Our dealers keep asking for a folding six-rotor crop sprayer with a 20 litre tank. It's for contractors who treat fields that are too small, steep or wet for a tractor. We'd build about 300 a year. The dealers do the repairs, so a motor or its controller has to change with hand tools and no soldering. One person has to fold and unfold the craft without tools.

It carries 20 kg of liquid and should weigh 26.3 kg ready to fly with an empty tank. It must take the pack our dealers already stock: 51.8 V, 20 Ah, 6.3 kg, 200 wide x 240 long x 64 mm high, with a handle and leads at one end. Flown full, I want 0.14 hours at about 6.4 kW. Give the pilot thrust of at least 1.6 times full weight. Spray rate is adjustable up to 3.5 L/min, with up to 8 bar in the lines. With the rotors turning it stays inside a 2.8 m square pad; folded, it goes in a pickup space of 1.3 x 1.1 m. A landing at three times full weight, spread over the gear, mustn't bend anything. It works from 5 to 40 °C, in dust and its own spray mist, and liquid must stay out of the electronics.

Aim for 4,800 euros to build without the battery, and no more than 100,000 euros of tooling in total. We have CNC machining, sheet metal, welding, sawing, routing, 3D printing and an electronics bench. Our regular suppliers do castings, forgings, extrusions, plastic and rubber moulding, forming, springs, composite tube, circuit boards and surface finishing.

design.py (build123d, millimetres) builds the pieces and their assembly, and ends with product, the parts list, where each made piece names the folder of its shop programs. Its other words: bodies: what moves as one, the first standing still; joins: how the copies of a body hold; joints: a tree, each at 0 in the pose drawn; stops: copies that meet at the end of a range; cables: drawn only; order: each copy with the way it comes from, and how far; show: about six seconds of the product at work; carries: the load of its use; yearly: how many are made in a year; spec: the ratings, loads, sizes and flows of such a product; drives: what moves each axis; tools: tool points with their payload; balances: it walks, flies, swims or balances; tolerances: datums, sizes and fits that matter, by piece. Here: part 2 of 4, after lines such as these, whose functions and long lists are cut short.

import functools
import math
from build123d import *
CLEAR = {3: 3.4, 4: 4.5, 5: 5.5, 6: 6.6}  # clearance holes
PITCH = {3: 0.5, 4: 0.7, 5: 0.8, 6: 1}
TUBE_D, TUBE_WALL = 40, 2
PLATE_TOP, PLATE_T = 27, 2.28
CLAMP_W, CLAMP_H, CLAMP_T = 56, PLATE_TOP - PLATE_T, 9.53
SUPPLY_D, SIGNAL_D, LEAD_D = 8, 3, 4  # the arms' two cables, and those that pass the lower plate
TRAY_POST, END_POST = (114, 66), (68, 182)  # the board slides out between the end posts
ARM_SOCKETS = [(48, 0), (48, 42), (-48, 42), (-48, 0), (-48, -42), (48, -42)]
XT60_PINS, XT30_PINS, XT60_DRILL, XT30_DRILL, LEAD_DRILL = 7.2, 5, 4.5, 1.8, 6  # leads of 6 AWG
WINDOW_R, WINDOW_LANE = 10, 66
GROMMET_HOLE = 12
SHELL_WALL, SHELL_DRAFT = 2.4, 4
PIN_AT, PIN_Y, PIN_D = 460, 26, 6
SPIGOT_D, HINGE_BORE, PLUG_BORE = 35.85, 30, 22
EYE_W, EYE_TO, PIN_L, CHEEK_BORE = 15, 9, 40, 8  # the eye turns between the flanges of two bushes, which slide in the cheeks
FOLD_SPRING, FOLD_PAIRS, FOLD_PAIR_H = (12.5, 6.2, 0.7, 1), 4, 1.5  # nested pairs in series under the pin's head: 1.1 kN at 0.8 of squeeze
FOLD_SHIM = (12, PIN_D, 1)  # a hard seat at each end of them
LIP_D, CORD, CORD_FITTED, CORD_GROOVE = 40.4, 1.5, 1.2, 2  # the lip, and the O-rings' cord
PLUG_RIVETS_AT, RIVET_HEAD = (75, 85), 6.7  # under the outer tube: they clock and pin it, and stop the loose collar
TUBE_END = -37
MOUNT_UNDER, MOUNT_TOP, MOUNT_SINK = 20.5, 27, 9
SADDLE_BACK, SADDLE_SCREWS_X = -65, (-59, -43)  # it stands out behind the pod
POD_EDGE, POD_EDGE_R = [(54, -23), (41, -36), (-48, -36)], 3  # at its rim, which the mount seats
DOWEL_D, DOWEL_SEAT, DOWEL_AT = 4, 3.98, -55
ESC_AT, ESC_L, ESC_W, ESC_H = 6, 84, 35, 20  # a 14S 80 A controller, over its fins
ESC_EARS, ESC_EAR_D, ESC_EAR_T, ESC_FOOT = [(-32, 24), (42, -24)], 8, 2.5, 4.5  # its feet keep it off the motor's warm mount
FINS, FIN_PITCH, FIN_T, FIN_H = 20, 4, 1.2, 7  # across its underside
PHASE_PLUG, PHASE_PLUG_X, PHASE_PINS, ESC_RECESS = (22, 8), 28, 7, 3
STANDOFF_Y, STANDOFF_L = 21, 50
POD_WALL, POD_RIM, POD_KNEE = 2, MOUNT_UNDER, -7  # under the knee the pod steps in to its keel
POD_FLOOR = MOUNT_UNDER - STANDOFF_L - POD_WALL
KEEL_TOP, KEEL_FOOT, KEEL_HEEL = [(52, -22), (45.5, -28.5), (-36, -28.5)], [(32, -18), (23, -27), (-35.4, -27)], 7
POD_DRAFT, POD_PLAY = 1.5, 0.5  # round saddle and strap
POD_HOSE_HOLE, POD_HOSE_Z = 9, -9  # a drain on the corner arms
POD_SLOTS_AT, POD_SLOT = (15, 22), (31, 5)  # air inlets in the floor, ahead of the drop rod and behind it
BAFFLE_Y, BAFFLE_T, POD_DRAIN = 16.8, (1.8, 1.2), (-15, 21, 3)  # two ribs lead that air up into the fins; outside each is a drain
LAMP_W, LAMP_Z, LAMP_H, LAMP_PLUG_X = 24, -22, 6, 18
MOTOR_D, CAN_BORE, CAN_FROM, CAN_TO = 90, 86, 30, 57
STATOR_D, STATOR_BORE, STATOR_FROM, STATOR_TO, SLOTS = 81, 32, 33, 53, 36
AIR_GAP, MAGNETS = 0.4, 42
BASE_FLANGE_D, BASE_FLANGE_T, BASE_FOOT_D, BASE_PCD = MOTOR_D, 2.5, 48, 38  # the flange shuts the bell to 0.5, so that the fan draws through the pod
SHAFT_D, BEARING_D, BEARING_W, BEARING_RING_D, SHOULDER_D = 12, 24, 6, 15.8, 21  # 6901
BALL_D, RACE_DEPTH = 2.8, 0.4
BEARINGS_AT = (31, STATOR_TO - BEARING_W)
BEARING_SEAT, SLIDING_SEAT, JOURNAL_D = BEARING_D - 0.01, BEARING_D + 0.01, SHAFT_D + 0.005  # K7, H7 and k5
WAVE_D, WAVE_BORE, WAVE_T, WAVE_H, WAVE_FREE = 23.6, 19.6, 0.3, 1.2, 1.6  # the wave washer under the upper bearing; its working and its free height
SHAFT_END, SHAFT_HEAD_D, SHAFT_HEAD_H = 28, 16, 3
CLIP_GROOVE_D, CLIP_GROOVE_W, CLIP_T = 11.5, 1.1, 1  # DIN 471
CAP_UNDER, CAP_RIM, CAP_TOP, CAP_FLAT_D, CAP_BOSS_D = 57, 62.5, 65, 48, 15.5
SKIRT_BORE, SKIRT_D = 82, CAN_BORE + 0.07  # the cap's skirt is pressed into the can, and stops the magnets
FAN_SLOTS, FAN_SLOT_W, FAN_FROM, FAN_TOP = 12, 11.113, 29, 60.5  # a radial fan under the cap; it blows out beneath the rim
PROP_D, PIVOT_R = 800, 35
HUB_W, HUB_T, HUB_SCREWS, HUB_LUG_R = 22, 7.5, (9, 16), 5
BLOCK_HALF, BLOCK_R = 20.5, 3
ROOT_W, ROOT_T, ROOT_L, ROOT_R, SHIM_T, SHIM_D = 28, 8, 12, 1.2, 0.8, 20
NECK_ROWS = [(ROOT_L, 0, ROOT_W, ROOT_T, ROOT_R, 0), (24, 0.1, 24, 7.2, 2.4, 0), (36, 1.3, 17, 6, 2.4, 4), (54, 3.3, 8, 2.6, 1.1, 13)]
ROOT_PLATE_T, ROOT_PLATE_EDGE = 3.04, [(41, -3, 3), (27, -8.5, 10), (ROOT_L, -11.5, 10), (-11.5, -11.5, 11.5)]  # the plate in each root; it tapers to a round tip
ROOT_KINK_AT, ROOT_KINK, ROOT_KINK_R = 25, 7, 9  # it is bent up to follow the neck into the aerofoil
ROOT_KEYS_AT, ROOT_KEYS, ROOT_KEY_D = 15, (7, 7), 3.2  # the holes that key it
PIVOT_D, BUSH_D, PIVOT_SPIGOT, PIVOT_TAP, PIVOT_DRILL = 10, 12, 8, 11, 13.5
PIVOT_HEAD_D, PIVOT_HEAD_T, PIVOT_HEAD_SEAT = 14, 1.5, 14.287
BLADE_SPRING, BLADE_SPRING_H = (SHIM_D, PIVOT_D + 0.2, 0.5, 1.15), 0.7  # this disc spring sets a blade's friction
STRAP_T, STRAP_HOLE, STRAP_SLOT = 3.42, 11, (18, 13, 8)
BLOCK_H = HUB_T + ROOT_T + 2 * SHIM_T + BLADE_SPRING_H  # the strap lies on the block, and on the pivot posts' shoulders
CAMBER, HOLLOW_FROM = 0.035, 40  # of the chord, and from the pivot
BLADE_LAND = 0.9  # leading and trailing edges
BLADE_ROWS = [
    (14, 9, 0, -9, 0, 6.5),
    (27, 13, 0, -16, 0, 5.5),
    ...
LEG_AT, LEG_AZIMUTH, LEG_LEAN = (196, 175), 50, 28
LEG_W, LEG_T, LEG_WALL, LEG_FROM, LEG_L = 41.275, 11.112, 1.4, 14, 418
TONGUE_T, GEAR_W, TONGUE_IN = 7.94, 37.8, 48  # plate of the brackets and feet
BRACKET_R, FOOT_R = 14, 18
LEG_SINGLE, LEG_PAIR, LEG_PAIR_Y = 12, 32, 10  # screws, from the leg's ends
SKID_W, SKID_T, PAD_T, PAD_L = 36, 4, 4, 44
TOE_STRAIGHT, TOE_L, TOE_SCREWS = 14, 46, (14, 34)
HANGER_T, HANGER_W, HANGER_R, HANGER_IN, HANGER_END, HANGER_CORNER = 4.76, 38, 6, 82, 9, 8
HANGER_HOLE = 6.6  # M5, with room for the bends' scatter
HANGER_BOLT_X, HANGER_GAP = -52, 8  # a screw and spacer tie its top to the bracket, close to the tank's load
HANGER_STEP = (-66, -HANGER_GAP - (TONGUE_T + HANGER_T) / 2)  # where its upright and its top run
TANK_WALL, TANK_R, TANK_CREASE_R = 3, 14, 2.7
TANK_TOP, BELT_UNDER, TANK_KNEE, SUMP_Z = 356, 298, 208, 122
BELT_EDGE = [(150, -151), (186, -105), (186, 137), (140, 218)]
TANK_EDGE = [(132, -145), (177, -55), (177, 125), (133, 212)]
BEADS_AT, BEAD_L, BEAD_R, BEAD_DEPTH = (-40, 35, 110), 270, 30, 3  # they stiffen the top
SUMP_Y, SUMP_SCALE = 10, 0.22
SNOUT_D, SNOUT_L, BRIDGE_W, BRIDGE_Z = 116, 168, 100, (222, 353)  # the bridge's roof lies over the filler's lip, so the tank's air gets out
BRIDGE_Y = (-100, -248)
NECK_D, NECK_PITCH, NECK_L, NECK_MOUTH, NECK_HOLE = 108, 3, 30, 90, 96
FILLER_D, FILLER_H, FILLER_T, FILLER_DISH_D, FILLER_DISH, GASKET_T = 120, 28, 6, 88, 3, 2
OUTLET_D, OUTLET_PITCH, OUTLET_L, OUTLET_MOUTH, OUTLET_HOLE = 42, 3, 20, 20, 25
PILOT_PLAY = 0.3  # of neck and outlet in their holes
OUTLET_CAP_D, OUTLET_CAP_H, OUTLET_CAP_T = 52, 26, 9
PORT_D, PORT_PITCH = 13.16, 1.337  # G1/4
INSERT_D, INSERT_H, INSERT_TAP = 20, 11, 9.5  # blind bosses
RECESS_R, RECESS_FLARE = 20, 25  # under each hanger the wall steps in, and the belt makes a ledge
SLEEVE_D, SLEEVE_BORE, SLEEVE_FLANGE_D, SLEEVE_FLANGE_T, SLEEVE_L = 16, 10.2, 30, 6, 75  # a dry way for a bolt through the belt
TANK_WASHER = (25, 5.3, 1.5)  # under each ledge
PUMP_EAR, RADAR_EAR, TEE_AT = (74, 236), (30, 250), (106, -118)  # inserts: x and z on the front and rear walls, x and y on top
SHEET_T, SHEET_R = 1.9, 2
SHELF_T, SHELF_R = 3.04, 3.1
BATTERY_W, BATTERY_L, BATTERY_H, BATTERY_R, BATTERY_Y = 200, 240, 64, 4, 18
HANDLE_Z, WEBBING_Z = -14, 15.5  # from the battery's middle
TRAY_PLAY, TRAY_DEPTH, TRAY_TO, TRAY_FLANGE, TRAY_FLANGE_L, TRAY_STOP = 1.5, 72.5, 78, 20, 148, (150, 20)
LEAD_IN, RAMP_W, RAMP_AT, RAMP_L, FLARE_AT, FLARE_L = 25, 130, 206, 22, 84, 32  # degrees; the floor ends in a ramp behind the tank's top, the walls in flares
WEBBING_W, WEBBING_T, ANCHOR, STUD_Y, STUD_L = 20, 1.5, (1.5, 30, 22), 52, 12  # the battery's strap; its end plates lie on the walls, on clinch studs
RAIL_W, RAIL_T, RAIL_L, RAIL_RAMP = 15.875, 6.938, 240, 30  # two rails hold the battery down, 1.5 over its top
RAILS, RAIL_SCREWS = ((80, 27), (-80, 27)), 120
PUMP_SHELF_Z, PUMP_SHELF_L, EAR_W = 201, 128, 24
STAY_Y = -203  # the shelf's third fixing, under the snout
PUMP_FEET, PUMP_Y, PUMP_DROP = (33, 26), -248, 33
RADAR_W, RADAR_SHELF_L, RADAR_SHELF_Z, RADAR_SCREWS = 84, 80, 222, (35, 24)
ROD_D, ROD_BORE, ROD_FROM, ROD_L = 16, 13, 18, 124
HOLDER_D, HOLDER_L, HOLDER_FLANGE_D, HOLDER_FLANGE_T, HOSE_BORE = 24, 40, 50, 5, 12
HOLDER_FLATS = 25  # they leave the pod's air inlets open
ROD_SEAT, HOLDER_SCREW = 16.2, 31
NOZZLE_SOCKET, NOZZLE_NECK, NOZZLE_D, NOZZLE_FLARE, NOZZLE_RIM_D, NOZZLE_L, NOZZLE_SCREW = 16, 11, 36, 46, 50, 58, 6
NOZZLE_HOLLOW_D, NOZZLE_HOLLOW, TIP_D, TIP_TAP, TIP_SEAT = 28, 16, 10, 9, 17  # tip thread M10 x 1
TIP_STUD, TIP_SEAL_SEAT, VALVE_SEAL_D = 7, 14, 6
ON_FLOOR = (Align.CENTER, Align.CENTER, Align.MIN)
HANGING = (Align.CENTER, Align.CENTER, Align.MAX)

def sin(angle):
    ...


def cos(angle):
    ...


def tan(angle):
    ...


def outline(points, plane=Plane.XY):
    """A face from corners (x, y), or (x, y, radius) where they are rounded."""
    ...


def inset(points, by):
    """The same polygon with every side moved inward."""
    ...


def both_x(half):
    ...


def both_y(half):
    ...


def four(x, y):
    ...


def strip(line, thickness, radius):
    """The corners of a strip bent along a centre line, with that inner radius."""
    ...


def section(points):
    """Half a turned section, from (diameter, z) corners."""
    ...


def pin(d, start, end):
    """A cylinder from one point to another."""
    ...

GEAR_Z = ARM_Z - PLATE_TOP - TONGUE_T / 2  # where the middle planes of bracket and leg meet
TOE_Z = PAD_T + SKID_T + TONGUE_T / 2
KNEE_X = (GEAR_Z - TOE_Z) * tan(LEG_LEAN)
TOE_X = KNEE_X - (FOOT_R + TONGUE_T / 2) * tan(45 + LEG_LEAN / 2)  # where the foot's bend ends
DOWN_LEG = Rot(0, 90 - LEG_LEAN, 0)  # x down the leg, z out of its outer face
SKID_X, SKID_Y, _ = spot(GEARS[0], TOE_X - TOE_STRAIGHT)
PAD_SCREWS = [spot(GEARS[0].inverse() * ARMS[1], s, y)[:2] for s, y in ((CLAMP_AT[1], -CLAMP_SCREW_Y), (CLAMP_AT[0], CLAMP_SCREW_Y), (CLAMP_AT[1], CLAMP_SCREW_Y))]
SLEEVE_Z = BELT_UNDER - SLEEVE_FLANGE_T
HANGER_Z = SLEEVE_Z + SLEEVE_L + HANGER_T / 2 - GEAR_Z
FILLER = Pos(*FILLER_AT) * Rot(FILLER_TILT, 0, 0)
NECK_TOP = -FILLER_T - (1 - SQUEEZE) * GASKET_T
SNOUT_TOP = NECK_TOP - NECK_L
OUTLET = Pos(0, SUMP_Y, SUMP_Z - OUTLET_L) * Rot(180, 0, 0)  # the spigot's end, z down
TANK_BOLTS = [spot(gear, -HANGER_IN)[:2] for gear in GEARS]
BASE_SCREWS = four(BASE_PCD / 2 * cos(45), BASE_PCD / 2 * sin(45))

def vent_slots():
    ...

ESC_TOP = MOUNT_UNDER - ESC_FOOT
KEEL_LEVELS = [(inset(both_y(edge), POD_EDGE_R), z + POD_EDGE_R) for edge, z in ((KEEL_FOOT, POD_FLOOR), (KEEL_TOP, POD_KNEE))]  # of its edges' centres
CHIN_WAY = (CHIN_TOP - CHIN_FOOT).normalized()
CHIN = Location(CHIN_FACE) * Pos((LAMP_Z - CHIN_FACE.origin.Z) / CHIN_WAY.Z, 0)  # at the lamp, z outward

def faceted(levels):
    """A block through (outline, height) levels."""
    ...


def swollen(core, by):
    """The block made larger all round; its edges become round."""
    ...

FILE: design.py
@functools.cache
def pod_body(wall):
    """The pod as a solid, that far inside its outer face: a wide band round the controller, over a narrow keel."""
    band = faceted([(inset(both_y(POD_EDGE), POD_EDGE_R + (POD_RIM - z) * tan(POD_DRAFT)), z) for z in (POD_KNEE + POD_EDGE_R, POD_RIM + 1)])
    heel = Plane((KEEL_FOOT[-1][0] + POD_EDGE_R + KEEL_HEEL, 0, POD_FLOOR + POD_EDGE_R), z_dir=(cos(40), 0, sin(40)))
    with BuildPart(mode=Mode.PRIVATE) as body:
        add([swollen(core, POD_EDGE_R - wall) for core in (band, faceted(KEEL_LEVELS).split(heel))])
        split(bisect_by=Plane.XY.offset(POD_RIM), keep=Keep.BOTTOM)
    return body.part


def pod_openings():
    """The notches for clamp and hose, the lamp's window and the floor's holes."""
    clamp = both_y([(TUBE_END + POD_PLAY, -CLAMP_W / 2 - POD_PLAY, 1), (SADDLE_BACK, -CLAMP_W / 2 - POD_PLAY, 1)])
    r = POD_HOSE_HOLE / 2
    hose = outline(both_x([(r, POD_HOSE_Z - r, r - 0.5), (r + 1, 0)]), Plane.YZ.offset(TUBE_END))
    window = outline([(CHIN.position.X + x, y, 1.5) for x, y in four(LAMP_H * CHIN_WAY.X / 2, LAMP_W / 2)], Plane.XY.offset(LAMP_Z - 8))
    holes = both_y([(0, STANDOFF_Y, CLEAR[3]), POD_DRAIN]) + [(0, 0, POD_HOSE_HOLE)]
    return [
        faceted([(inset(clamp, (POD_KNEE - z) * tan(POD_DRAFT)), z) for z in (POD_KNEE - 1, POD_RIM + 1)]), Solid.extrude(hose, (6, 0, 0)), Solid.extrude_taper(window, (0, 0, 18), 1),
        *(pin(d, (x, y, POD_FLOOR - 1), (x, y, POD_FLOOR + POD_WALL + 1)) for x, y, d in holes)]


def make_pod():
    """The motor's fan draws air in through the floor, up between the ribs, out through the controller's fins and on to the mount's vents."""
    rib = both_x([(BAFFLE_T[0] / 2, POD_FLOOR + POD_WALL / 2), (BAFFLE_T[1] / 2, ESC_TOP - ESC_H - 1)])
    with BuildPart() as pod:
        add(pod_body(0))
        add(pod_body(POD_WALL), mode=Mode.SUBTRACT)
        for way in (1, -1):
            add(extrude(Pos(0, way * BAFFLE_Y) * outline(rib, Plane.YZ), amount=POD_EDGE[0][0], both=True, mode=Mode.PRIVATE) & pod_body(POD_WALL))
        add(pod_openings(), mode=Mode.SUBTRACT)
        with BuildSketch(Plane.XY.offset(POD_FLOOR - 1)), Locations(*((way * x, 0) for x in POD_SLOTS_AT for way in (1, -1))):
            SlotOverall(*POD_SLOT, rotation=90)
        extrude(amount=POD_WALL + 2, mode=Mode.SUBTRACT)
    return pod.part


# ================================================================ motor
BASE_OUTSIDE = [(BASE_FLANGE_D, MOUNT_TOP), (BASE_FLANGE_D, MOUNT_TOP + BASE_FLANGE_T), (BASE_FOOT_D, MOUNT_TOP + BASE_FLANGE_T), (BASE_FOOT_D, STATOR_FROM), (STATOR_BORE - 0.05, STATOR_FROM), (STATOR_BORE - 0.05, STATOR_TO - 0.5), (STATOR_BORE - 1.05, STATOR_TO)]
WAVE_Z = BEARINGS_AT[1] - WAVE_H
BASE_UPPER_BORE = [(BEARING_D + 1, STATOR_TO), (SLIDING_SEAT, STATOR_TO - 0.5), (SLIDING_SEAT, WAVE_Z), (SHOULDER_D, WAVE_Z)]
BASE_LOWER_BORE = [(SHOULDER_D, BEARINGS_AT[0] + BEARING_W), (BEARING_SEAT, BEARINGS_AT[0] + BEARING_W), (BEARING_SEAT, MOUNT_TOP + 0.5), (BEARING_D + 1, MOUNT_TOP)]


def make_motor_base():
    """The lower bearing is fast in it and takes the thrust; the upper one slides, and a wave washer takes out the end play."""
    with BuildPart() as base:
        revolve(section(BASE_OUTSIDE + BASE_UPPER_BORE + BASE_LOWER_BORE), Axis.Z)
        with Locations(*BASE_SCREWS):
            Hole(4 / 2)  # M4
        extrude(vent_slots(), amount=STATOR_FROM, mode=Mode.SUBTRACT)
    return base.part


SHAFT_PRESS_D = SHAFT_D + 0.04
SHAFT_OUTSIDE = [(SHAFT_D - 1, SHAFT_END), (JOURNAL_D, SHAFT_END + 0.5), (JOURNAL_D, STATOR_TO + 1), (SHAFT_PRESS_D, STATOR_TO + 2), (SHAFT_PRESS_D, CAP_TOP), (SHAFT_HEAD_D - 0.05, CAP_TOP), (SHAFT_HEAD_D - 0.05, CAP_TOP + SHAFT_HEAD_H - 0.5), (SHAFT_HEAD_D - 1.05, CAP_TOP + SHAFT_HEAD_H)]


def make_motor_shaft():
    """The head takes the thrust and centres the hub."""
    groove = BEARINGS_AT[0] - CLIP_GROOVE_W, BEARINGS_AT[0]
    with BuildPart() as shaft:
        revolve(section([(0, SHAFT_END), *SHAFT_OUTSIDE, (0, CAP_TOP + SHAFT_HEAD_H)]), Axis.Z)
        revolve(section([(CLIP_GROOVE_D, groove[0]), (SHAFT_HEAD_D, groove[0]), (SHAFT_HEAD_D, groove[1]), (CLIP_GROOVE_D, groove[1])]), Axis.Z, mode=Mode.SUBTRACT)
    return shaft.part


CAN_OUTSIDE = [(MOTOR_D - 0.6, CAN_FROM), (MOTOR_D, CAN_FROM + 0.3), (MOTOR_D, CAN_TO - 0.3), (MOTOR_D - 0.6, CAN_TO)]
CAN_MOUTH = [(CAN_BORE + 0.8, CAN_TO), (CAN_BORE, CAN_TO - 0.4)]
CAN_LEAD_IN = [(CAN_BORE, CAN_FROM + 0.6), (CAN_BORE + 1.2, CAN_FROM)]  # for the magnets


def make_rotor_can():
    with BuildPart() as can:
        revolve(section(CAN_OUTSIDE + CAN_MOUTH + CAN_LEAD_IN), Axis.Z)
    return can.part


CAP_UNDERSIDE = [(CAN_BORE - 0.6, STATOR_TO), (SKIRT_D, STATOR_TO + 0.4), (SKIRT_D, CAN_TO), (MOTOR_D, CAN_TO)]
CAP_UPSIDE = [(MOTOR_D, CAP_RIM - 1), (MOTOR_D - 2, CAP_RIM), (CAP_FLAT_D, CAP_TOP)]


def make_rotor_cap():
    with BuildPart() as cap:
        revolve(section([(SHAFT_D, STATOR_TO), *CAP_UNDERSIDE, *CAP_UPSIDE, (SHAFT_D + 1, CAP_TOP), (SHAFT_D, CAP_TOP - 0.5)]), Axis.Z)
        with BuildSketch(Plane.XY.offset(STATOR_TO)):
            Circle(SKIRT_BORE / 2)
            Circle(CAP_BOSS_D / 2, mode=Mode.SUBTRACT)
        extrude(amount=CAP_UNDER - STATOR_TO, mode=Mode.SUBTRACT)
        with BuildSketch(Plane.XY.offset(STATOR_TO)), PolarLocations(MOTOR_D / 2, FAN_SLOTS):
            SlotCenterToCenter(MOTOR_D - 2 * FAN_FROM, FAN_SLOT_W)
        extrude(amount=FAN_TOP - STATOR_TO, mode=Mode.SUBTRACT)
        with Locations(*four(*HUB_SCREWS)):
            Hole(4 / 2)  # M4
    return cap.part


# ================================================================ propeller
def hub_plan():
    with BuildSketch(mode=Mode.PRIVATE) as plan:
        SlotCenterToCenter(2 * PIVOT_R, HUB_W)
        RectangleRounded(2 * (HUB_SCREWS[0] + HUB_LUG_R), 2 * (HUB_SCREWS[1] + HUB_LUG_R), HUB_LUG_R)
        fillet([v for v in plan.vertices() if abs(abs(v.Y) - HUB_W / 2) < 0.01 and abs(v.X) < PIVOT_R - 1], 4.5)
    return plan.sketch


def block_plan():
    return outline([(x, y, BLOCK_R) for x, y in four(BLOCK_HALF, HUB_W / 2)])


def make_hub():
    """The middle block stops the blades."""
    with BuildPart() as hub:
        extrude(hub_plan(), amount=HUB_T)
        extrude(block_plan(), amount=BLOCK_H)
        Hole(SHAFT_HEAD_D / 2)
        with Locations(*four(*HUB_SCREWS)):
            Hole(CLEAR[4] / 2)
        with Locations(Plane.XY.reverse()), GridLocations(2 * PIVOT_R, 0, 2, 1):
            CounterBoreHole(PIVOT_D / 2, PIVOT_HEAD_SEAT / 2, PIVOT_HEAD_T)
    return hub.part


PIVOT_TOP = BLOCK_H + STRAP_T - 0.3  # under the strap's face, so that the bolt clamps the strap on the shoulder
PIVOT_PRESS_D, PIVOT_RUN_D, PIVOT_SPIGOT_D = PIVOT_D + 0.04, PIVOT_D - 0.03, PIVOT_SPIGOT - 0.05
PIVOT_OUTSIDE = [
    (PIVOT_SPIGOT_D - 0.6, PIVOT_TOP), (PIVOT_SPIGOT_D, PIVOT_TOP - 0.3), (PIVOT_SPIGOT_D, BLOCK_H), (PIVOT_RUN_D - 0.3, BLOCK_H), (PIVOT_RUN_D, BLOCK_H - 0.4),
    (PIVOT_RUN_D, HUB_T), (PIVOT_PRESS_D, HUB_T - 0.5), (PIVOT_PRESS_D, PIVOT_HEAD_T), (PIVOT_HEAD_D, PIVOT_HEAD_T), (PIVOT_HEAD_D, 0)]


def make_pivot_post():
    """Pressed into the hub from below and spigoted in the strap, it carries a blade's pull in double shear."""
    with BuildPart() as post:
        revolve(section([(0, PIVOT_TOP), *PIVOT_OUTSIDE, (0, 0)]), Axis.Z)
        with Locations((0, 0, PIVOT_TOP)):
            CounterBoreHole((5 - PITCH[5]) / 2, 5 / 2, PIVOT_TAP, PIVOT_DRILL)  # M5
    return post.part


def make_hub_strap():
    with BuildPart() as strap:
        with BuildSketch():
            SlotCenterToCenter(2 * PIVOT_R, HUB_W)
            Circle(STRAP_HOLE / 2, mode=Mode.SUBTRACT)
            with Locations((STRAP_SLOT[0], 0), (-STRAP_SLOT[0], 0)):
                SlotOverall(*STRAP_SLOT[1:], mode=Mode.SUBTRACT)
            with Locations((PIVOT_R, 0), (-PIVOT_R, 0)):
                Circle(PIVOT_SPIGOT / 2, mode=Mode.SUBTRACT)
        extrude(amount=STRAP_T)
    return strap.part


def blade_section(row, hand):
    """An aerofoil, thickest at a third of its chord; it is even at the root and hollow underneath further out."""
    x, y0, z0, y1, z1, thick = row
    upper, arch = (0.5, 0) if x < HOLLOW_FROM else (0.85, CAMBER * (y0 - y1))
    shape = [(0, 0), (0.06, 0.52), (0.16, 0.85), (0.33, 1), (0.55, 0.86), (0.8, 0.45), (1, 0)]
    top, under = ([Vector(x, hand * (y0 + (y1 - y0) * t), z0 + (z1 - z0) * t + arch * 4 * t * (1 - t) + way * (BLADE_LAND / 2 + share * (thick - BLADE_LAND) * f)) for t, f in shape] for way, share in ((1, upper), (-1, 1 - upper)))
    steps = [t for t, _ in shape]
    return Face(Wire([Edge.make_spline(top, parameters=steps), Edge.make_line(top[-1], under[-1]), Edge.make_spline(under, parameters=steps), Edge.make_line(under[0], top[0])]))


def aerofoil(hand):
    return Solid.make_loft([blade_section(row, hand).outer_wire() for row in BLADE_ROWS])


ROOT_EDGE = both_y([(ROOT_L, -ROOT_W / 2), (-ROOT_W / 2, -ROOT_W / 2, ROOT_W / 2)])
ROOT_PLATE_LINE = [(-ROOT_W, 0), (ROOT_KINK_AT, 0), (ROOT_KINK_AT + ROOT_W * cos(ROOT_KINK), ROOT_W * sin(ROOT_KINK))]


def root_plate_plan():
    with BuildSketch(mode=Mode.PRIVATE) as plan:
        add(outline(both_y(ROOT_PLATE_EDGE)))
        with Locations((ROOT_KEYS_AT, 0)), GridLocations(*ROOT_KEYS, 2, 2):
            Circle(ROOT_KEY_D / 2, mode=Mode.SUBTRACT)
    return plan.sketch


def make_root_plate():
    """Pressed on the bush and moulded into the blade, it takes the pull from the aerofoil through the neck to the pivot."""
    with BuildPart() as plate:
        extrude(root_plate_plan(), amount=ROOT_T, both=True)
        extrude(outline(strip(ROOT_PLATE_LINE, ROOT_PLATE_T, ROOT_KINK_R), Plane.XZ), amount=ROOT_W, both=True, mode=Mode.INTERSECT)
        Hole(BUSH_D / 2)
    return plate.part


def neck_section(row, hand):
    x, z, width, thick, radius, pitch = row
    return Pos(x, 0, z) * Rot(hand * pitch, 0, 0) * outline([(y, h, radius) for y, h in four(width / 2, thick / 2)], Plane.YZ)


def blade(hand):
    """The root is solid round its plate and bush, and its neck blends into the aerofoil without a step."""
    with BuildPart() as part:
        extrude(outline(ROOT_EDGE), amount=ROOT_T / 2, both=True)
        fillet(part.edges().filter_by(Plane.XY).filter_by_position(Axis.X, -ROOT_W, ROOT_L - 1), ROOT_R)
        loft([neck_section(row, hand) for row in NECK_ROWS])
        add(aerofoil(hand))
        Hole(BUSH_D / 2)
        add(make_root_plate(), mode=Mode.SUBTRACT)
    return part.part


def make_left_blade():
    """Turns anticlockwise, seen from above."""
    return blade(1)


def make_right_blade():
    return blade(-1)


# ================================================================ landing gear
def down_leg(along, out=0):
    """(x, z) of a point so far down the leg and so far out of its middle plane."""
    return along * sin(LEG_LEAN) + out * cos(LEG_LEAN), -along * cos(LEG_LEAN) + out * sin(LEG_LEAN)


def leg_hole(d, along, y):
    return DOWN_LEG * pin(d, (along, y, -LEG_T - 2), (along, y, LEG_T))


LEG_TO = LEG_FROM + LEG_L
TOP_SINGLE, TOP_PAIR = (LEG_FROM + LEG_SINGLE, 0), [(LEG_FROM + LEG_PAIR, y) for y in (LEG_PAIR_Y, -LEG_PAIR_Y)]
FOOT_SCREWS = [(LEG_TO - LEG_PAIR, 0), (LEG_TO - LEG_SINGLE, LEG_PAIR_Y), (LEG_TO - LEG_SINGLE, -LEG_PAIR_Y)]
PAD_X = -(BRACKET_R + TONGUE_T / 2) * tan(45 - LEG_LEAN / 2)  # where the bracket's bend begins


def make_leg():
    with BuildPart() as leg:
        with BuildSketch(Plane.YZ.offset(LEG_FROM)):
            RectangleRounded(LEG_W, LEG_T, LEG_WALL)
            Rectangle(LEG_W - 2 * LEG_WALL, LEG_T - 2 * LEG_WALL, mode=Mode.SUBTRACT)
        extrude(amount=LEG_L)
        with Locations(TOP_SINGLE, *TOP_PAIR, *FOOT_SCREWS):
            Hole(CLEAR[4] / 2)
    return leg.part


def pad_plan(hand):
    """The bracket's pad, which takes three screws of a corner arm's clamps."""
    (x0, y0), (x1, y1), (x2, y2) = PAD_SCREWS
    half = GEAR_W / 2
    points = [(PAD_X, -half), (PAD_X - 3, -half), (x0 + 6, y0 - 6, 4), (x0 - 6, y0 - 6, 4), (x0 - 24, -8, 10), (x1 - 7, y1 - 8, 6), (x1 - 7, y1 + 8, 6), (x2 - 22, 14, 10), (x2 - 6, y2 + 6, 4), (x2 + 6, y2 + 6, 4), (x2 + 16, half, 6), (PAD_X, half)]
    return [(x, hand * y, *r) for x, y, *r in points]


def leg_bracket(hand):
    with BuildPart() as bracket:
        extrude(outline(strip([(PAD_X - 1, 0), (0, 0), down_leg(LEG_FROM + TONGUE_IN)], TONGUE_T, BRACKET_R), Plane.XZ), amount=GEAR_W / 2, both=True)
        extrude(outline(pad_plan(hand)), amount=TONGUE_T / 2, both=True)
        with Locations(*((x, hand * y) for x, y in PAD_SCREWS)):
            Hole(CLEAR[4] / 2)
        with Locations((HANGER_BOLT_X, 0)):
            Hole(5 / 2)  # M5
        add([leg_hole(4, *TOP_SINGLE), *(leg_hole(CLEAR[4], *at) for at in TOP_PAIR)], mode=Mode.SUBTRACT)
    return bracket.part


def make_left_bracket():
    return leg_bracket(1)


def make_right_bracket():
    return leg_bracket(-1)


def on_toe(along, hand):
    """A point of the toe, which turns to lie along the skid."""
    return TOE_X - TOE_STRAIGHT - along * sin(LEG_AZIMUTH), -hand * along * cos(LEG_AZIMUTH)


def toe_plan(hand):
    sides = strip([(TOE_X, 0), on_toe(0, hand), on_toe(TOE_L, hand)], GEAR_W, 0)
    return [(x, y, radius) for (x, y, _), radius in zip(sides, (0, 12, 8, 8, 12, 0))]


def foot(hand):
    z = TOE_Z - GEAR_Z
    with BuildPart() as part:
        extrude(outline(strip([(TOE_X - 1, z), (KNEE_X, z), down_leg(LEG_TO - TONGUE_IN)], TONGUE_T, FOOT_R), Plane.XZ), amount=GEAR_W / 2, both=True)
        extrude(outline(toe_plan(hand), Plane.XY.offset(z)), amount=TONGUE_T / 2, both=True)
        add([pin(4, (*on_toe(along, hand), z - TONGUE_T), (*on_toe(along, hand), z + TONGUE_T)) for along in TOE_SCREWS], mode=Mode.SUBTRACT)  # M4
        add([leg_hole(4, *at) for at in FOOT_SCREWS], mode=Mode.SUBTRACT)  # M4
    return part.part


def make_left_foot():
    return foot(1)


def make_right_foot():
    return foot(-1)


SKID_SCREWS = [way * (SKID_Y - along) for way in (1, -1) for along in TOE_SCREWS]


def make_skid():
    with BuildPart() as skid:
        with BuildSketch():
            RectangleRounded(SKID_W, 2 * SKID_Y, 6)
            with Locations(*((0, y) for y in SKID_SCREWS)):
                Circle(CLEAR[4] / 2, mode=Mode.SUBTRACT)
        extrude(amount=SKID_T)
    return skid.part


def make_foot_pad():
    with BuildPart() as pad:
        with BuildSketch():
            RectangleRounded(SKID_W, PAD_L, 6)
            with GridLocations(0, TOE_SCREWS[1] - TOE_SCREWS[0], 1, 2):
                Circle(9 / 2, mode=Mode.SUBTRACT)  # room for the screws' heads
        extrude(amount=PAD_T)
    return pad.part


HANGER_OUT = -(LEG_T + HANGER_T) / 2
HANGER_LINE = [
    (-HANGER_IN - HANGER_END, HANGER_Z), (HANGER_STEP[0], HANGER_Z), HANGER_STEP,
    down_leg((HANGER_OUT * sin(LEG_LEAN) - HANGER_STEP[1]) / cos(LEG_LEAN), HANGER_OUT), down_leg(LEG_FROM + LEG_PAIR + HANGER_END, HANGER_OUT)]


def make_tank_hanger():
    with BuildPart() as hanger:
        extrude(outline(strip(HANGER_LINE, HANGER_T, HANGER_R), Plane.XZ), amount=HANGER_W / 2, both=True)
        fillet(hanger.edges().filter_by(Axis.Z).group_by(Axis.X)[0], HANGER_CORNER)
        with Locations((-HANGER_IN, 0), (HANGER_BOLT_X, 0)):
            Hole(HANGER_HOLE / 2)
        add([leg_hole(4, *at) for at in TOP_PAIR], mode=Mode.SUBTRACT)  # M4
    return hanger.part

# ================================================================ tank
def recess(x, y):
    """What a recess takes from the tank before its edges are rounded. It opens to the side, as the mould does."""
    radius, way = RECESS_R + TANK_R, math.copysign(1, x)
    tip, reach = x - way * radius / sin(RECESS_FLARE), 200
    plan = [(tip, y, radius), *((tip + way * reach, y + side * reach * tan(RECESS_FLARE)) for side in (1, -1))]
    return Solid.extrude(outline(plan), (0, 0, TANK_TOP))


@functools.cache
def tank_body(wall):
    """The tank as a solid, that far inside its outer face."""
    belt, waist = (inset(both_x(edge), TANK_R) for edge in (BELT_EDGE, TANK_EDGE))
    sump = [(x * SUMP_SCALE, SUMP_Y + (y - SUMP_Y) * SUMP_SCALE) for x, y, _ in waist]
    snout = [(SNOUT_D / 2, SNOUT_TOP, 4), (SNOUT_D / 2, -SNOUT_L, SNOUT_D / 2 - 4)]
    with BuildPart(mode=Mode.PRIVATE) as body:
        add(swollen(faceted([(belt, BELT_UNDER + TANK_R), (belt, TANK_TOP - TANK_R)]), TANK_R - wall))
        lower = faceted([(sump, SUMP_Z + TANK_R), (waist, TANK_KNEE + TANK_R), (waist, BELT_UNDER + TANK_R)])
        add(swollen((lower - [recess(*at) for at in TANK_BOLTS]).solid(), TANK_R - wall))
        add(FILLER * Solid.revolve(outline([(0, SNOUT_TOP - wall), *inset(both_x(snout), wall)[:2], (0, wall - SNOUT_L)], Plane.XZ), 360, Axis.Z))
        bridge = [(BRIDGE_W / 2, z, BRIDGE_W / 2 - 8) for z in BRIDGE_Z]
        extrude(outline(inset(both_x(bridge), wall), Plane.XZ.offset(-BRIDGE_Y[0])), amount=BRIDGE_Y[0] - BRIDGE_Y[1] - wall)
        add(FILLER * pin(SNOUT_D, (0, 0, SNOUT_TOP - wall), (0, 0, NECK_TOP)), mode=Mode.SUBTRACT)  # the neck's seat stays flat
        half = outline([(-BEAD_L / 2 - wall, 0), (BEAD_L / 2 + wall, 0), *((way * (BEAD_L / 2 + wall), BEAD_R + wall, BEAD_R + wall) for way in (1, -1))], Plane.XZ)
        add([Pos(0, y, TANK_TOP + BEAD_R - BEAD_DEPTH) * Solid.revolve(half, 360, Axis.X) for y in BEADS_AT], mode=Mode.SUBTRACT)
    return body.part


def creases(body):
    """The edges where two faces meet at an angle."""
    normals = {}
    for face in body.faces():
        for edge in face.edges():
            normals.setdefault(edge, []).append(face.normal_at(edge @ 0.5))
    return [edge for edge, pair in normals.items() if pair[0].get_angle(pair[-1]) > 2]


def make_tank():
    hollow = tank_body(TANK_WALL).solid()
    with BuildPart() as tank:
        add(tank_body(0))
        add(hollow.fillet(TANK_CREASE_R, creases(hollow)), mode=Mode.SUBTRACT)  # the melt rounds them
        add(FILLER * pin(NECK_HOLE, (0, 0, SNOUT_TOP - 6), (0, 0, SNOUT_TOP + 1)), mode=Mode.SUBTRACT)
        add(OUTLET * pin(OUTLET_HOLE, (0, 0, -OUTLET_L - 6), (0, 0, 1 - OUTLET_L)), mode=Mode.SUBTRACT)
        add([pin(SLEEVE_D, (*at, SLEEVE_Z), (*at, TANK_TOP + 1)) for at in TANK_BOLTS], mode=Mode.SUBTRACT)
    return tank.part


SLEEVE_OUTSIDE = [(SLEEVE_D - 2, SLEEVE_L), (SLEEVE_D, SLEEVE_L - 1), (SLEEVE_D, SLEEVE_FLANGE_T), (SLEEVE_FLANGE_D, SLEEVE_FLANGE_T), (SLEEVE_FLANGE_D, 0)]


def make_tank_sleeve():
    """Its flange is spin-welded under the ledge, and a hot-gas fillet weld seals its barrel in the roof.
    The tank stands on the flange, and that on the washer of a through bolt."""
    with BuildPart() as sleeve:
        revolve(section([(SLEEVE_BORE, SLEEVE_L), *SLEEVE_OUTSIDE, (SLEEVE_BORE, 0)]), Axis.Z)
    return sleeve.part


def spigot_outside(d, length, hole):
    """From the mouth down to the end of the pilot, which centres the spigot in the tank's wall."""
    return [(d - 3, 0), (d, -1.5), (d, -length), (hole - PILOT_PLAY, -length), (hole - PILOT_PLAY, -length - TANK_WALL)]


def spigot(d, length, hole, mouth):
    """The origin is its mouth."""
    with BuildPart() as part:
        revolve(section([(mouth, 0), *spigot_outside(d, length, hole), (mouth, -length - TANK_WALL)]), Axis.Z)
    return part.part


NECK_SIZES, OUTLET_SIZES = (NECK_D, NECK_L, NECK_HOLE, NECK_MOUTH), (OUTLET_D, OUTLET_L, OUTLET_HOLE, OUTLET_MOUTH)


def make_filler_neck():
    return spigot(*NECK_SIZES)


def make_outlet_spigot():
    return spigot(*OUTLET_SIZES)


VENT_D = 6  # takes the breather valve
FILLER_TOP = [(FILLER_DISH_D - 2 * FILLER_DISH, -FILLER_DISH), (FILLER_DISH_D, 0), (FILLER_D, 0, 4)]


def cap_thread(d, pitch, floor, rim):
    """A cap's bore from its rim inward: the thread, and a relief of one and a half pitches."""
    return [(d + 1, rim), (d, rim + 0.5), (d, floor - 1.5 * pitch), (d + 1, floor - 1.5 * pitch), (d + 1, floor)]


def make_filler_cap():
    with BuildPart() as cap:
        revolve(section([(VENT_D, -FILLER_DISH), *FILLER_TOP, (FILLER_D, -FILLER_H), *cap_thread(NECK_D, NECK_PITCH, -FILLER_T, -FILLER_H), (VENT_D, -FILLER_T)]), Axis.Z)
    return cap.part


def flat_ring(outside, inside, thickness):
    with BuildPart() as ring:
        with BuildSketch():
            Circle(outside / 2)
            Circle(inside / 2, mode=Mode.SUBTRACT)
        extrude(amount=thickness)
    return ring.part


def make_filler_gasket():
    return flat_ring(NECK_D + 0.8, NECK_MOUTH - 2, GASKET_T)  # it snaps in behind the cap's thread


def make_outlet_gasket():
    return flat_ring(OUTLET_D + 0.8, OUTLET_MOUTH + 7, GASKET_T)  # round the strainer's flange


def make_outlet_cap():
    """The origin is the gasket's seat."""
    rim = OUTLET_CAP_T - OUTLET_CAP_H
    with BuildPart() as cap:
        revolve(section([(PORT_D, 0), *cap_thread(OUTLET_D, OUTLET_PITCH, 0, rim)[::-1], (OUTLET_CAP_D, rim), (OUTLET_CAP_D, OUTLET_CAP_T - 2), (OUTLET_CAP_D - 4, OUTLET_CAP_T), (PORT_D, OUTLET_CAP_T)]), Axis.Z)
    return cap.part


# ================================================================ sheet pieces
TRAY_X = BATTERY_W / 2 + TRAY_PLAY + SHEET_T / 2  # the walls' middle planes
TRAY_Z = -TRAY_DEPTH - SHEET_T / 2  # the floor's middle plane, from the lower plate
TRAY_FRONT = BATTERY_Y - BATTERY_L / 2  # the battery stops here
TRAY_FROM = TRAY_FRONT + 6
TRAY_WINDOWS = [(x, (TRAY_FROM + TRAY_TO) / 2 + y, 66, 64) for x, y in four(46, 40)] + [(0, (TRAY_TO + RAMP_AT) / 2, RAMP_W - 60, 90)]
TRAY_WALL_TOP = -SHEET_T - SHEET_R - 10  # beside the flanges
BATTERY_Z = -TRAY_DEPTH + BATTERY_H / 2
RAMP_LINE = [(TRAY_TO - 1, TRAY_Z), (RAMP_AT, TRAY_Z), (RAMP_AT + RAMP_L * cos(LEAD_IN), TRAY_Z - RAMP_L * sin(LEAD_IN))]
STUD_Z = BATTERY_Z + WEBBING_Z
FLARE_FOOT, FLARE_TOP = -TRAY_DEPTH + 6, STUD_Z - WEBBING_W / 2 - 3  # the strap passes over the flares
FLARE_LINE = [(TRAY_X, TRAY_TO - 1), (TRAY_X, FLARE_AT), (TRAY_X + FLARE_L * sin(LEAD_IN), FLARE_AT + FLARE_L * cos(LEAD_IN))]


def make_battery_tray():
    top, walls = -SHEET_T / 2, both_x([(TRAY_X, TRAY_WALL_TOP), (TRAY_X, TRAY_Z)])
    with BuildPart() as tray:
        extrude(outline(strip(walls, SHEET_T, SHEET_R), Plane.XZ.offset(-TRAY_FROM)), amount=TRAY_FROM - TRAY_TO)
        for way in (1, -1):
            flange = [(way * TRAY_X, TRAY_WALL_TOP - 1), (way * TRAY_X, top), (way * (TRAY_X + TRAY_FLANGE), top)]
            extrude(outline(strip(flange, SHEET_T, SHEET_R), Plane.XZ), amount=TRAY_FLANGE_L / 2, both=True)
            extrude(outline(strip([(way * x, y) for x, y in FLARE_LINE], SHEET_T, SHEET_R), Plane.XY.offset(FLARE_FOOT)), amount=FLARE_TOP - FLARE_FOOT)
        add(pin(5, (-BATTERY_W, STUD_Y, STUD_Z), (BATTERY_W, STUD_Y, STUD_Z)), mode=Mode.SUBTRACT)  # for M5 clinch studs
        extrude(outline(strip(RAMP_LINE, SHEET_T, SHEET_R), Plane.YZ), amount=RAMP_W / 2, both=True)
        stop = [(TRAY_FROM + 1, TRAY_Z), (TRAY_FRONT - SHEET_T / 2, TRAY_Z), (TRAY_FRONT - SHEET_T / 2, TRAY_Z + TRAY_STOP[1])]
        extrude(outline(strip(stop, SHEET_T, SHEET_R), Plane.YZ), amount=TRAY_STOP[0] / 2, both=True)
        with BuildSketch(Plane.XY.offset(TRAY_Z)):
            for x, y, width, length in TRAY_WINDOWS:
                with Locations((x, y)):
                    RectangleRounded(width, length, WINDOW_R)
        extrude(amount=SHEET_T, both=True, mode=Mode.SUBTRACT)
        with Locations(*four(*TRAY_POST)):
            Hole(CLEAR[4] / 2)
    return tray.part


def make_battery_rail():
    """Under the lower plate; it keeps the battery down, and off the screws there. Its ramp leads the battery in."""
    side = [(way * RAIL_L / 2 + z / tan(RAIL_RAMP) * (way > 0), z) for way, z in four(1, RAIL_T / 2)]
    with BuildPart() as rail:
        extrude(outline(side, Plane.XZ), amount=RAIL_W / 2, both=True)
        with GridLocations(RAIL_SCREWS, 0, 2, 1):
            Hole(3 / 2)  # M3
    return rail.part


def shelf(plan, ears, ear_w, ear_z, holes):
    """A shelf with ears that are screwed to the tank. The origin is on its top, in the ears' back faces; it reaches to -y."""
    y, z = -SHELF_T / 2, -SHELF_T / 2
    with BuildPart() as part:
        extrude(outline(plan), amount=-SHELF_T)
        for x in ears:
            extrude(outline(strip([(plan[0][1] - 1, z), (y, z), (y, ear_z + 9)], SHELF_T, SHELF_R), Plane.YZ.offset(x)), amount=ear_w / 2, both=True)
            add(pin(CLEAR[5], (x, 1, ear_z), (x, -4, ear_z)), mode=Mode.SUBTRACT)
        for x, y, d in holes:
            with Locations((x, y)):
                Hole(d / 2)
    return part.part


PUMP_SHELF = Pos(0, TANK_EDGE[0][1] - INSERT_H, PUMP_SHELF_Z)
RADAR_SHELF = Pos(0, TANK_EDGE[-1][1] + INSERT_H, RADAR_SHELF_Z) * Rot(0, 0, 180)
PUMP_ON_SHELF = PUMP_Y - PUMP_SHELF.position.Y
RADAR_ON_SHELF = -RADAR_SHELF_L / 2 - 5
PUMP_SHELF_PLAN = both_x([(PUMP_EAR[0] + EAR_W / 2, -10), (PUMP_EAR[0] + EAR_W / 2, -22, 6), (44, -50, 10), (44, -PUMP_SHELF_L, 8)])
RADAR_SHELF_PLAN = both_x([(RADAR_W / 2, -10), (RADAR_W / 2, -RADAR_SHELF_L, 8)])
PUMP_SHELF_HOLES = [(0, STAY_Y - PUMP_SHELF.position.Y, CLEAR[5]), *((x, PUMP_ON_SHELF + y, CLEAR[4]) for x, y in four(*PUMP_FEET))]
PUMP_SHELF_SIZES = (PUMP_SHELF_PLAN, (PUMP_EAR[0], -PUMP_EAR[0]), EAR_W, PUMP_EAR[1] - PUMP_SHELF_Z, PUMP_SHELF_HOLES)
RADAR_SHELF_SIZES = (RADAR_SHELF_PLAN, (RADAR_EAR[0], -RADAR_EAR[0]), EAR_W, RADAR_EAR[1] - RADAR_SHELF_Z, [(x, RADAR_ON_SHELF + y, 3) for x, y in four(*RADAR_SCREWS)])


def make_pump_bracket():
    return shelf(*PUMP_SHELF_SIZES)


def make_radar_bracket():
    return shelf(*RADAR_SHELF_SIZES)


# ================================================================ drop nozzles; z points down
HOLDER_OUTSIDE = [(HOLDER_FLANGE_D, 0), (HOLDER_FLANGE_D, HOLDER_FLANGE_T), (HOLDER_D, HOLDER_FLANGE_T, 1.5), (HOLDER_D, HOLDER_L - 1), (HOLDER_D - 2, HOLDER_L)]
HOLDER_INSIDE = [(ROD_SEAT + 1, HOLDER_L), (ROD_SEAT, HOLDER_L - 0.5), (ROD_SEAT, ROD_FROM), (HOSE_BORE, ROD_FROM)]


def make_rod_holder():
    with BuildPart() as holder:
        revolve(section([(HOSE_BORE, 0), *HOLDER_OUTSIDE, *HOLDER_INSIDE]), Axis.Z)
        Box(HOLDER_FLATS, 2 * HOLDER_FLANGE_D, 2 * HOLDER_L, mode=Mode.INTERSECT)
        with Locations((0, STANDOFF_Y), (0, -STANDOFF_Y)):
            Hole(CLEAR[3] / 2)
        add(pin(4, (0, 0, HOLDER_SCREW), (HOLDER_D, 0, HOLDER_SCREW)), mode=Mode.SUBTRACT)  # M4
    return holder.part


def make_drop_rod():
    return flat_ring(ROD_D, ROD_BORE, ROD_L)


NOZZLE_OUTSIDE = [(HOLDER_D - 2, 0), (HOLDER_D, 1), (HOLDER_D, NOZZLE_NECK), (NOZZLE_D, NOZZLE_NECK + 6, 4), (NOZZLE_D, NOZZLE_FLARE - 2, 4), (NOZZLE_RIM_D, NOZZLE_L - 5), (NOZZLE_RIM_D, NOZZLE_L - 2), (NOZZLE_RIM_D - 4, NOZZLE_L)]
TIP_Z = NOZZLE_L - NOZZLE_HOLLOW
NOZZLE_MOUTH = [(NOZZLE_HOLLOW_D + 12, NOZZLE_L), (NOZZLE_HOLLOW_D, NOZZLE_L - 8), (NOZZLE_HOLLOW_D, TIP_Z)]
NOZZLE_SEAT = [(ROD_SEAT, NOZZLE_SOCKET), (ROD_SEAT, 0.5), (ROD_SEAT + 1, 0)]


def make_nozzle_body():
    """The skirt guards the tip. The hose's fitting screws in from above, M6; check valve and tip from below, each against an O-ring."""
    seal = [(TIP_SEAL_SEAT, TIP_Z), (TIP_SEAL_SEAT, TIP_Z - CORD_FITTED), (TIP_D, TIP_Z - CORD_FITTED)]
    passage = [(TIP_D, TIP_Z - TIP_TAP), (TIP_D - 1, TIP_Z - TIP_TAP), (TIP_D - 1, TIP_Z - TIP_SEAT), (6, TIP_Z - TIP_SEAT), (6, NOZZLE_SOCKET)]
    with BuildPart() as body:
        revolve(section(NOZZLE_OUTSIDE + NOZZLE_MOUTH + seal + passage + NOZZLE_SEAT), Axis.Z)
        add(pin(4, (0, 0, NOZZLE_SCREW), (HOLDER_D, 0, NOZZLE_SCREW)), mode=Mode.SUBTRACT)  # M4
    return body.part


# ================================================================ bought: fasteners
BUTTON_HEADS = {3: (5.7, 1.65, 2), 4: (7.6, 2.2, 2.5), 5: (9.5, 2.75, 3), 6: (10.5, 3.3, 4)}  # ISO 7380: across, high, key
STANDOFF_FLATS, STANDOFF_STUD, STANDOFF_TAP = 5.5, 6, 8  # M3


def turned(points):
    with BuildPart() as part:
        revolve(section(points), Axis.Z)
    return part.part


def socket_screw(d, length, head, key, depth):
    with BuildPart() as screw:
        revolve(section([(0, -length), (d - 1, -length), (d, 0.5 - length), *head, (0, head[-1][1])]), Axis.Z)
        with BuildSketch(Plane.XY.offset(head[-1][1])):
            RegularPolygon(key / 2, 6, major_radius=False)
        extrude(amount=-depth, mode=Mode.SUBTRACT)
    return screw.part


def make_button_screw(d, length):
    across, high, key = BUTTON_HEADS[d]
    return socket_screw(d, length, [(d, 0), (across, 0), (across, 0.15 * high), (0.8 * across, 0.65 * high), (1.25 * key, high)], key, 0.6 * high)


def make_cap_screw(length):
    return socket_screw(4, length, [(4, 0), (7, 0), (7, 3.6), (6.2, 4)], 3, 2.2)  # ISO 4762 M4


def make_motor_screw():
    return socket_screw(4, 12, [(4, -2.48), (8.96, 0)], 2.5, 1.5)  # ISO 10642 M4


def make_hinge_pin():
    return socket_screw(5, 9.5, [(5, 0), (PIN_D - 0.03, 0), (PIN_D - 0.03, PIN_L), (10, PIN_L), (10, PIN_L + 4), (9, PIN_L + 4.5)], 3, 2.4)  # ISO 7379


def make_tank_bolt():
    return socket_screw(5, 90, [(5, 0), (8.5, 0), (8.5, 4.5), (7.7, 5)], 4, 2.75)  # ISO 4762 M5


def make_strap_stud():
    """The origin is its head, which is pressed in flush."""
    return turned([(0, 0), (5, 0), (5, STUD_L - 0.6), (3.8, STUD_L), (0, STUD_L)])


def make_nut(d, flats, height, collar=0):
    """A lock nut has a collar, which holds its nylon ring."""
    with BuildPart() as nut:
        with BuildSketch():
            RegularPolygon(flats / 2, 6, major_radius=False)
        extrude(amount=height)
        Cylinder((flats - 0.5) / 2, height + collar, align=ON_FLOOR)
        Hole(d / 2)
    return nut.part


def make_dowel():
    return turned([(0, 0), (DOWEL_D - 0.8, 0), (DOWEL_D, 0.4), (DOWEL_D, 9.6), (DOWEL_D - 0.8, 10), (0, 10)])


def make_blind_rivet():
    """As set in tube and spigot."""
    grip = (TUBE_D - HINGE_BORE) / 2 + 0.15
    return turned([(2, 0.4), (2, 1.3), (4.6, 1), (RIVET_HEAD, 0.45), (RIVET_HEAD, 0), (3.2, 0), (3.2, -grip), (4.6, -grip - 1.2), (3.4, -grip - 3.2), (0, -grip - 3.2), (0, 0.4)])


def make_standoff(length):
    with BuildPart() as standoff:
        with BuildSketch():
            RegularPolygon(STANDOFF_FLATS / 2, 6, major_radius=False)
        extrude(amount=length)
        Cylinder(3 / 2, STANDOFF_STUD, align=HANGING)
        with Locations((0, 0, length)):
            Hole(3 / 2, depth=STANDOFF_TAP)
    return standoff.part


def make_spacer(length):
    return flat_ring(10, 5.3, length)  # for M5


def make_tank_insert():
    """Spin-welded on the tank's outside, so that it doesn't pierce the wall."""
    return turned([(0, 0), (INSERT_D, 0), (INSERT_D, 4), (INSERT_D / 2 + 4, INSERT_H), (5, INSERT_H), (5, INSERT_H - INSERT_TAP), (0, INSERT_H - INSERT_TAP)])


def make_tank_washer():
    return flat_ring(*TANK_WASHER)


def make_hinge_washer():
    return flat_ring(10, 5.3, 1)  # ISO 7089 M5


def make_fold_shim():
    return flat_ring(*FOLD_SHIM)


def make_grommet():
    flange, high = GROMMET_HOLE + 3, 2
    return turned([(LEAD_D, high), (flange, high, 0.8), (flange, 0), (GROMMET_HOLE, 0), (GROMMET_HOLE, -PLATE_T), (flange, -PLATE_T), (GROMMET_HOLE - 1, -PLATE_T - high), (LEAD_D, -PLATE_T - high)])


def make_o_ring(bore):
    with BuildPart() as ring:
        Torus((bore + CORD) / 2, CORD / 2)
    return ring.part


def disc_spring(outside, inside, thickness, height):
    """Drawn unloaded."""
    return turned([(outside, 0), (outside, thickness), (inside, height), (inside, height - thickness)])


def make_fold_spring():
    return disc_spring(*FOLD_SPRING)


def make_blade_spring():
    return disc_spring(*BLADE_SPRING)


def make_blade_washer():
    return flat_ring(SHIM_D, PIVOT_D + 0.2, SHIM_T)


def make_blade_bush():
    return flat_ring(BUSH_D, PIVOT_D, ROOT_T)


# ================================================================ bought: motor parts
def ball_track(d):
    return Pos(0, 0, BEARING_W / 2) * Solid.make_torus(BEARING_RING_D / 2 - RACE_DEPTH + BALL_D / 2, d / 2)


def make_bearing_inner():
    with BuildPart() as ring:
        add(flat_ring(BEARING_RING_D, SHAFT_D, BEARING_W))
        add(ball_track(BALL_D + 0.2), mode=Mode.SUBTRACT)
    return ring.part


def make_bearing_outer():
    """With its seals, and its balls, which run in the inner ring's groove."""
    seal = BEARING_RING_D + 0.2
    with BuildPart() as ring:
        revolve(section([(seal, 0.3), (SHOULDER_D, 0.3), (SHOULDER_D, 0), (BEARING_D, 0), (BEARING_D, BEARING_W), (SHOULDER_D, BEARING_W), (SHOULDER_D, BEARING_W - 0.3), (seal, BEARING_W - 0.3)]), Axis.Z)
        add(ball_track(BALL_D))
    return ring.part


def make_wave_washer():
    wave = (WAVE_FREE - WAVE_T) / 2
    rims = [Edge.make_spline([(d / 2 * cos(a), d / 2 * sin(a), wave + wave * cos(3 * a)) for a in range(0, 360, 10)], periodic=True) for d in (WAVE_BORE, WAVE_D)]
    with BuildPart() as washer:
        extrude(Face.make_surface_from_curves(*rims), amount=WAVE_T, dir=(0, 0, 1))
    return washer.part


def make_circlip():
    inner, lug, gap = CLIP_GROOVE_D / 2, 3.3, 3.3
    with BuildPart() as ring:
        with BuildSketch():
            with Locations((0, 0.4)):
                Circle(inner + 1.4)
            with Locations((-gap, -3.5), (gap, -3.5)):
                Rectangle(3.4, inner + lug, align=(Align.CENTER, Align.MAX))
            Circle(inner + lug, mode=Mode.INTERSECT)
            Circle(inner, mode=Mode.SUBTRACT)
            Rectangle(gap, 2 * inner + lug, align=(Align.CENTER, Align.MAX), mode=Mode.SUBTRACT)
            with Locations((-gap, -6.5), (gap, -6.5)):
                Circle(1.7 / 2, mode=Mode.SUBTRACT)
        extrude(amount=CLIP_T)
    return ring.part


def make_stator():
    """The laminated core with a coil on each tooth."""
    root, tip, rise = 52, STATOR_D - 5, 2.5
    with BuildPart() as stator:
        revolve(section([
            (STATOR_BORE, STATOR_FROM), (root, STATOR_FROM), (root + 3, STATOR_FROM - rise), (tip - 3, STATOR_FROM - rise), (tip, STATOR_FROM), (STATOR_D, STATOR_FROM),
            (STATOR_D, STATOR_TO), (tip, STATOR_TO), (tip - 3, STATOR_TO + rise), (root + 3, STATOR_TO + rise), (root, STATOR_TO), (STATOR_BORE, STATOR_TO)]), Axis.Z)
        with BuildSketch():
            with PolarLocations((root + STATOR_D) / 4 + 1, SLOTS, start_angle=180 / SLOTS):
                Rectangle((STATOR_D - root) / 2 + 1, 1.2)
        extrude(amount=CAP_UNDER, mode=Mode.SUBTRACT)
    return stator.part


def make_magnet_ring():
    bore = STATOR_D + 2 * AIR_GAP
    with BuildPart() as ring:
        with BuildSketch(Plane.XY.offset(STATOR_FROM)):
            Circle((CAN_BORE - 0.1) / 2)
            Circle(bore / 2, mode=Mode.SUBTRACT)
            with PolarLocations(bore / 2, MAGNETS):
                Rectangle(2.4, 1, mode=Mode.SUBTRACT)
        extrude(amount=STATOR_TO - STATOR_FROM)
    return ring.part


ESC_MIDDLE = ESC_TOP - (ESC_H - FIN_H) / 2  # of its case
PHASE_SOCKET = Pos(PHASE_PLUG_X, ESC_W / 2 - ESC_RECESS, ESC_MIDDLE) * Rot(90, 0, 0)  # z inward
SUPPLY_SOCKET = Pos(ESC_AT - ESC_L / 2 + ESC_RECESS, 0, ESC_MIDDLE) * Rot(0, -90, 0)  # z outward, into the tube
LAMP_SOCKET = Pos(LAMP_PLUG_X, -ESC_W / 2, ESC_MIDDLE) * Rot(90, 0, 0)  # z outward


def make_speed_controller():
    """Potted. Its fins stand over the pod's air inlets; the arm's cables plug into its end, the phases into one side and the pod's lamp into the other."""
    with BuildPart() as case:
        with BuildSketch(Plane.XY.offset(ESC_TOP)), Locations((ESC_AT, 0)):
            RectangleRounded(ESC_L, ESC_W, 2)
        extrude(amount=FIN_H - ESC_H)
        with Locations((ESC_AT, 0, ESC_TOP - ESC_H)), GridLocations(FIN_PITCH, 0, FINS, 1):
            Box(FIN_T, ESC_W, FIN_H, align=ON_FLOOR)
        for x, y in ESC_EARS:
            with BuildSketch(Plane.XY.offset(ESC_TOP)), Locations((x, y / 2)):
                SlotCenterToCenter(abs(y), ESC_EAR_D, rotation=90)
            extrude(amount=-ESC_EAR_T)
            add(pin(ESC_EAR_D, (x, y, ESC_TOP), (x, y, MOUNT_UNDER)))
        with Locations(*ESC_EARS):
            Hole(CLEAR[3] / 2)
        add([PHASE_SOCKET * make_phase_plug(), SUPPLY_SOCKET * make_controller_plug(), LAMP_SOCKET * make_signal_plug()], mode=Mode.SUBTRACT)
    return case.part


def make_controller_plug():
    """With its cables behind it, it passes the bore of the fold."""
    return lead_plug(XT60, XT60_PINS)


def make_phase_plug():
    with BuildPart() as plug:
        extrude(keyed(PHASE_PLUG), amount=-PLUG_H)
        with GridLocations(PHASE_PINS, 0, 3, 1):
            Cylinder(PHASE_PINS / 4, 5.5, align=ON_FLOOR)
    return plug.part


def make_pod_lamp():
    return cased(LAMP_H + 4, LAMP_W + 6, 4, 1)


# ================================================================ bought: electrics
CONTROLLER, DAMPER, MODULE, HUB_BOX, RADIO, STATUS = (48, 72, 18), 4, (54, 40, 15), (62, 48, 14), (56, 42, 14), (26, 26, 9)
MODULE_AT, HUB_AT, RADIO_AT = (-70, 98), (62, -100), (-62, -95)
RECEIVER_D, RECEIVER_H, RECEIVER_EAR, MAST_L = 62, 15, 2, 25
XT60, XT30, PLUG_H = (8.2, 15.6, 12), (10.2, 5.2, 8), 14
INLET_DROP, INLET_H, INLET_DEPTH, INLET_WALL = SHELL_WALL, 22, 14, 2.8  # its mouth is level with the belly, clear of the battery's way in
BATTERY_PLUG_H, LEAD_X, BATTERY_PIN, BATTERY_PIN_L, BATTERY_LEAD_D = 24, 9, 10, 11, 8.5
ANTENNA_D, ANTENNA_L, ANTENNA_STUD, COAX_PLUG_D = 11, 55, 10, 4
RADAR = (60, 62, 18)
SIGNAL_PLUG, SIGNAL_IN, SIGNAL_OUT = (7, 4), 4, 5


def port(case, side, along):
    """A socket in the middle of a case's height; z points out of that side."""
    x, y = side[:2]
    return Location(Plane((x * case[0] / 2 + abs(y) * along, y * case[1] / 2 + abs(x) * along, case[2] / 2), x_dir=(-y, x, 0), z_dir=side))


FRONT, REAR, LEFT, RIGHT = (0, -1, 0), (0, 1, 0), (-1, 0, 0), (1, 0, 0)
CONTROLLER_PORTS = {
    **{f"arm {k + 1}": port(CONTROLLER, RIGHT if x > 0 else LEFT, 0.6 * y) for k, (x, y) in enumerate(ARM_SOCKETS)},
    **{name: port(CONTROLLER, FRONT, x) for name, x in (("meter", -16), ("pump", -8), ("radio", 0), ("receiver", 8), ("hub", 16))},
    "module": port(CONTROLLER, REAR, -12), "lamp": port(CONTROLLER, REAR, 8)}
HUB_PORTS = {"radar": port(HUB_BOX, REAR, 6), "module": port(HUB_BOX, REAR, 22), "controller": port(HUB_BOX, LEFT, 10)}
RADIO_PORTS = [port(RADIO, FRONT, -16), port(RADIO, LEFT, 0)]  # for its two antennas


def cased(length, width, height, radius=4):
    with BuildPart() as case:
        with BuildSketch():
            RectangleRounded(length, width, radius)
        extrude(amount=height)
        chamfer(case.edges().group_by(Axis.Z)[-1], min(1, radius / 2))
    return case.part


def with_ports(size, ports):
    with BuildPart() as case:
        add(cased(*size))
        for place in ports.values():
            extrude(place * keyed(SIGNAL_PLUG), amount=-SIGNAL_IN, mode=Mode.SUBTRACT)
    return case.part


def make_signal_plug():
    with BuildPart() as plug:
        extrude(Pos(0, 0, -SIGNAL_IN) * keyed(SIGNAL_PLUG), amount=SIGNAL_IN + SIGNAL_OUT)
    return plug.part


def make_flight_controller():
    return with_ports(CONTROLLER, CONTROLLER_PORTS)


def make_controller_damper():
    return cased(*CONTROLLER[:2], DAMPER)


def make_power_module():
    return cased(*MODULE)


def make_can_hub():
    return with_ports(HUB_BOX, HUB_PORTS)
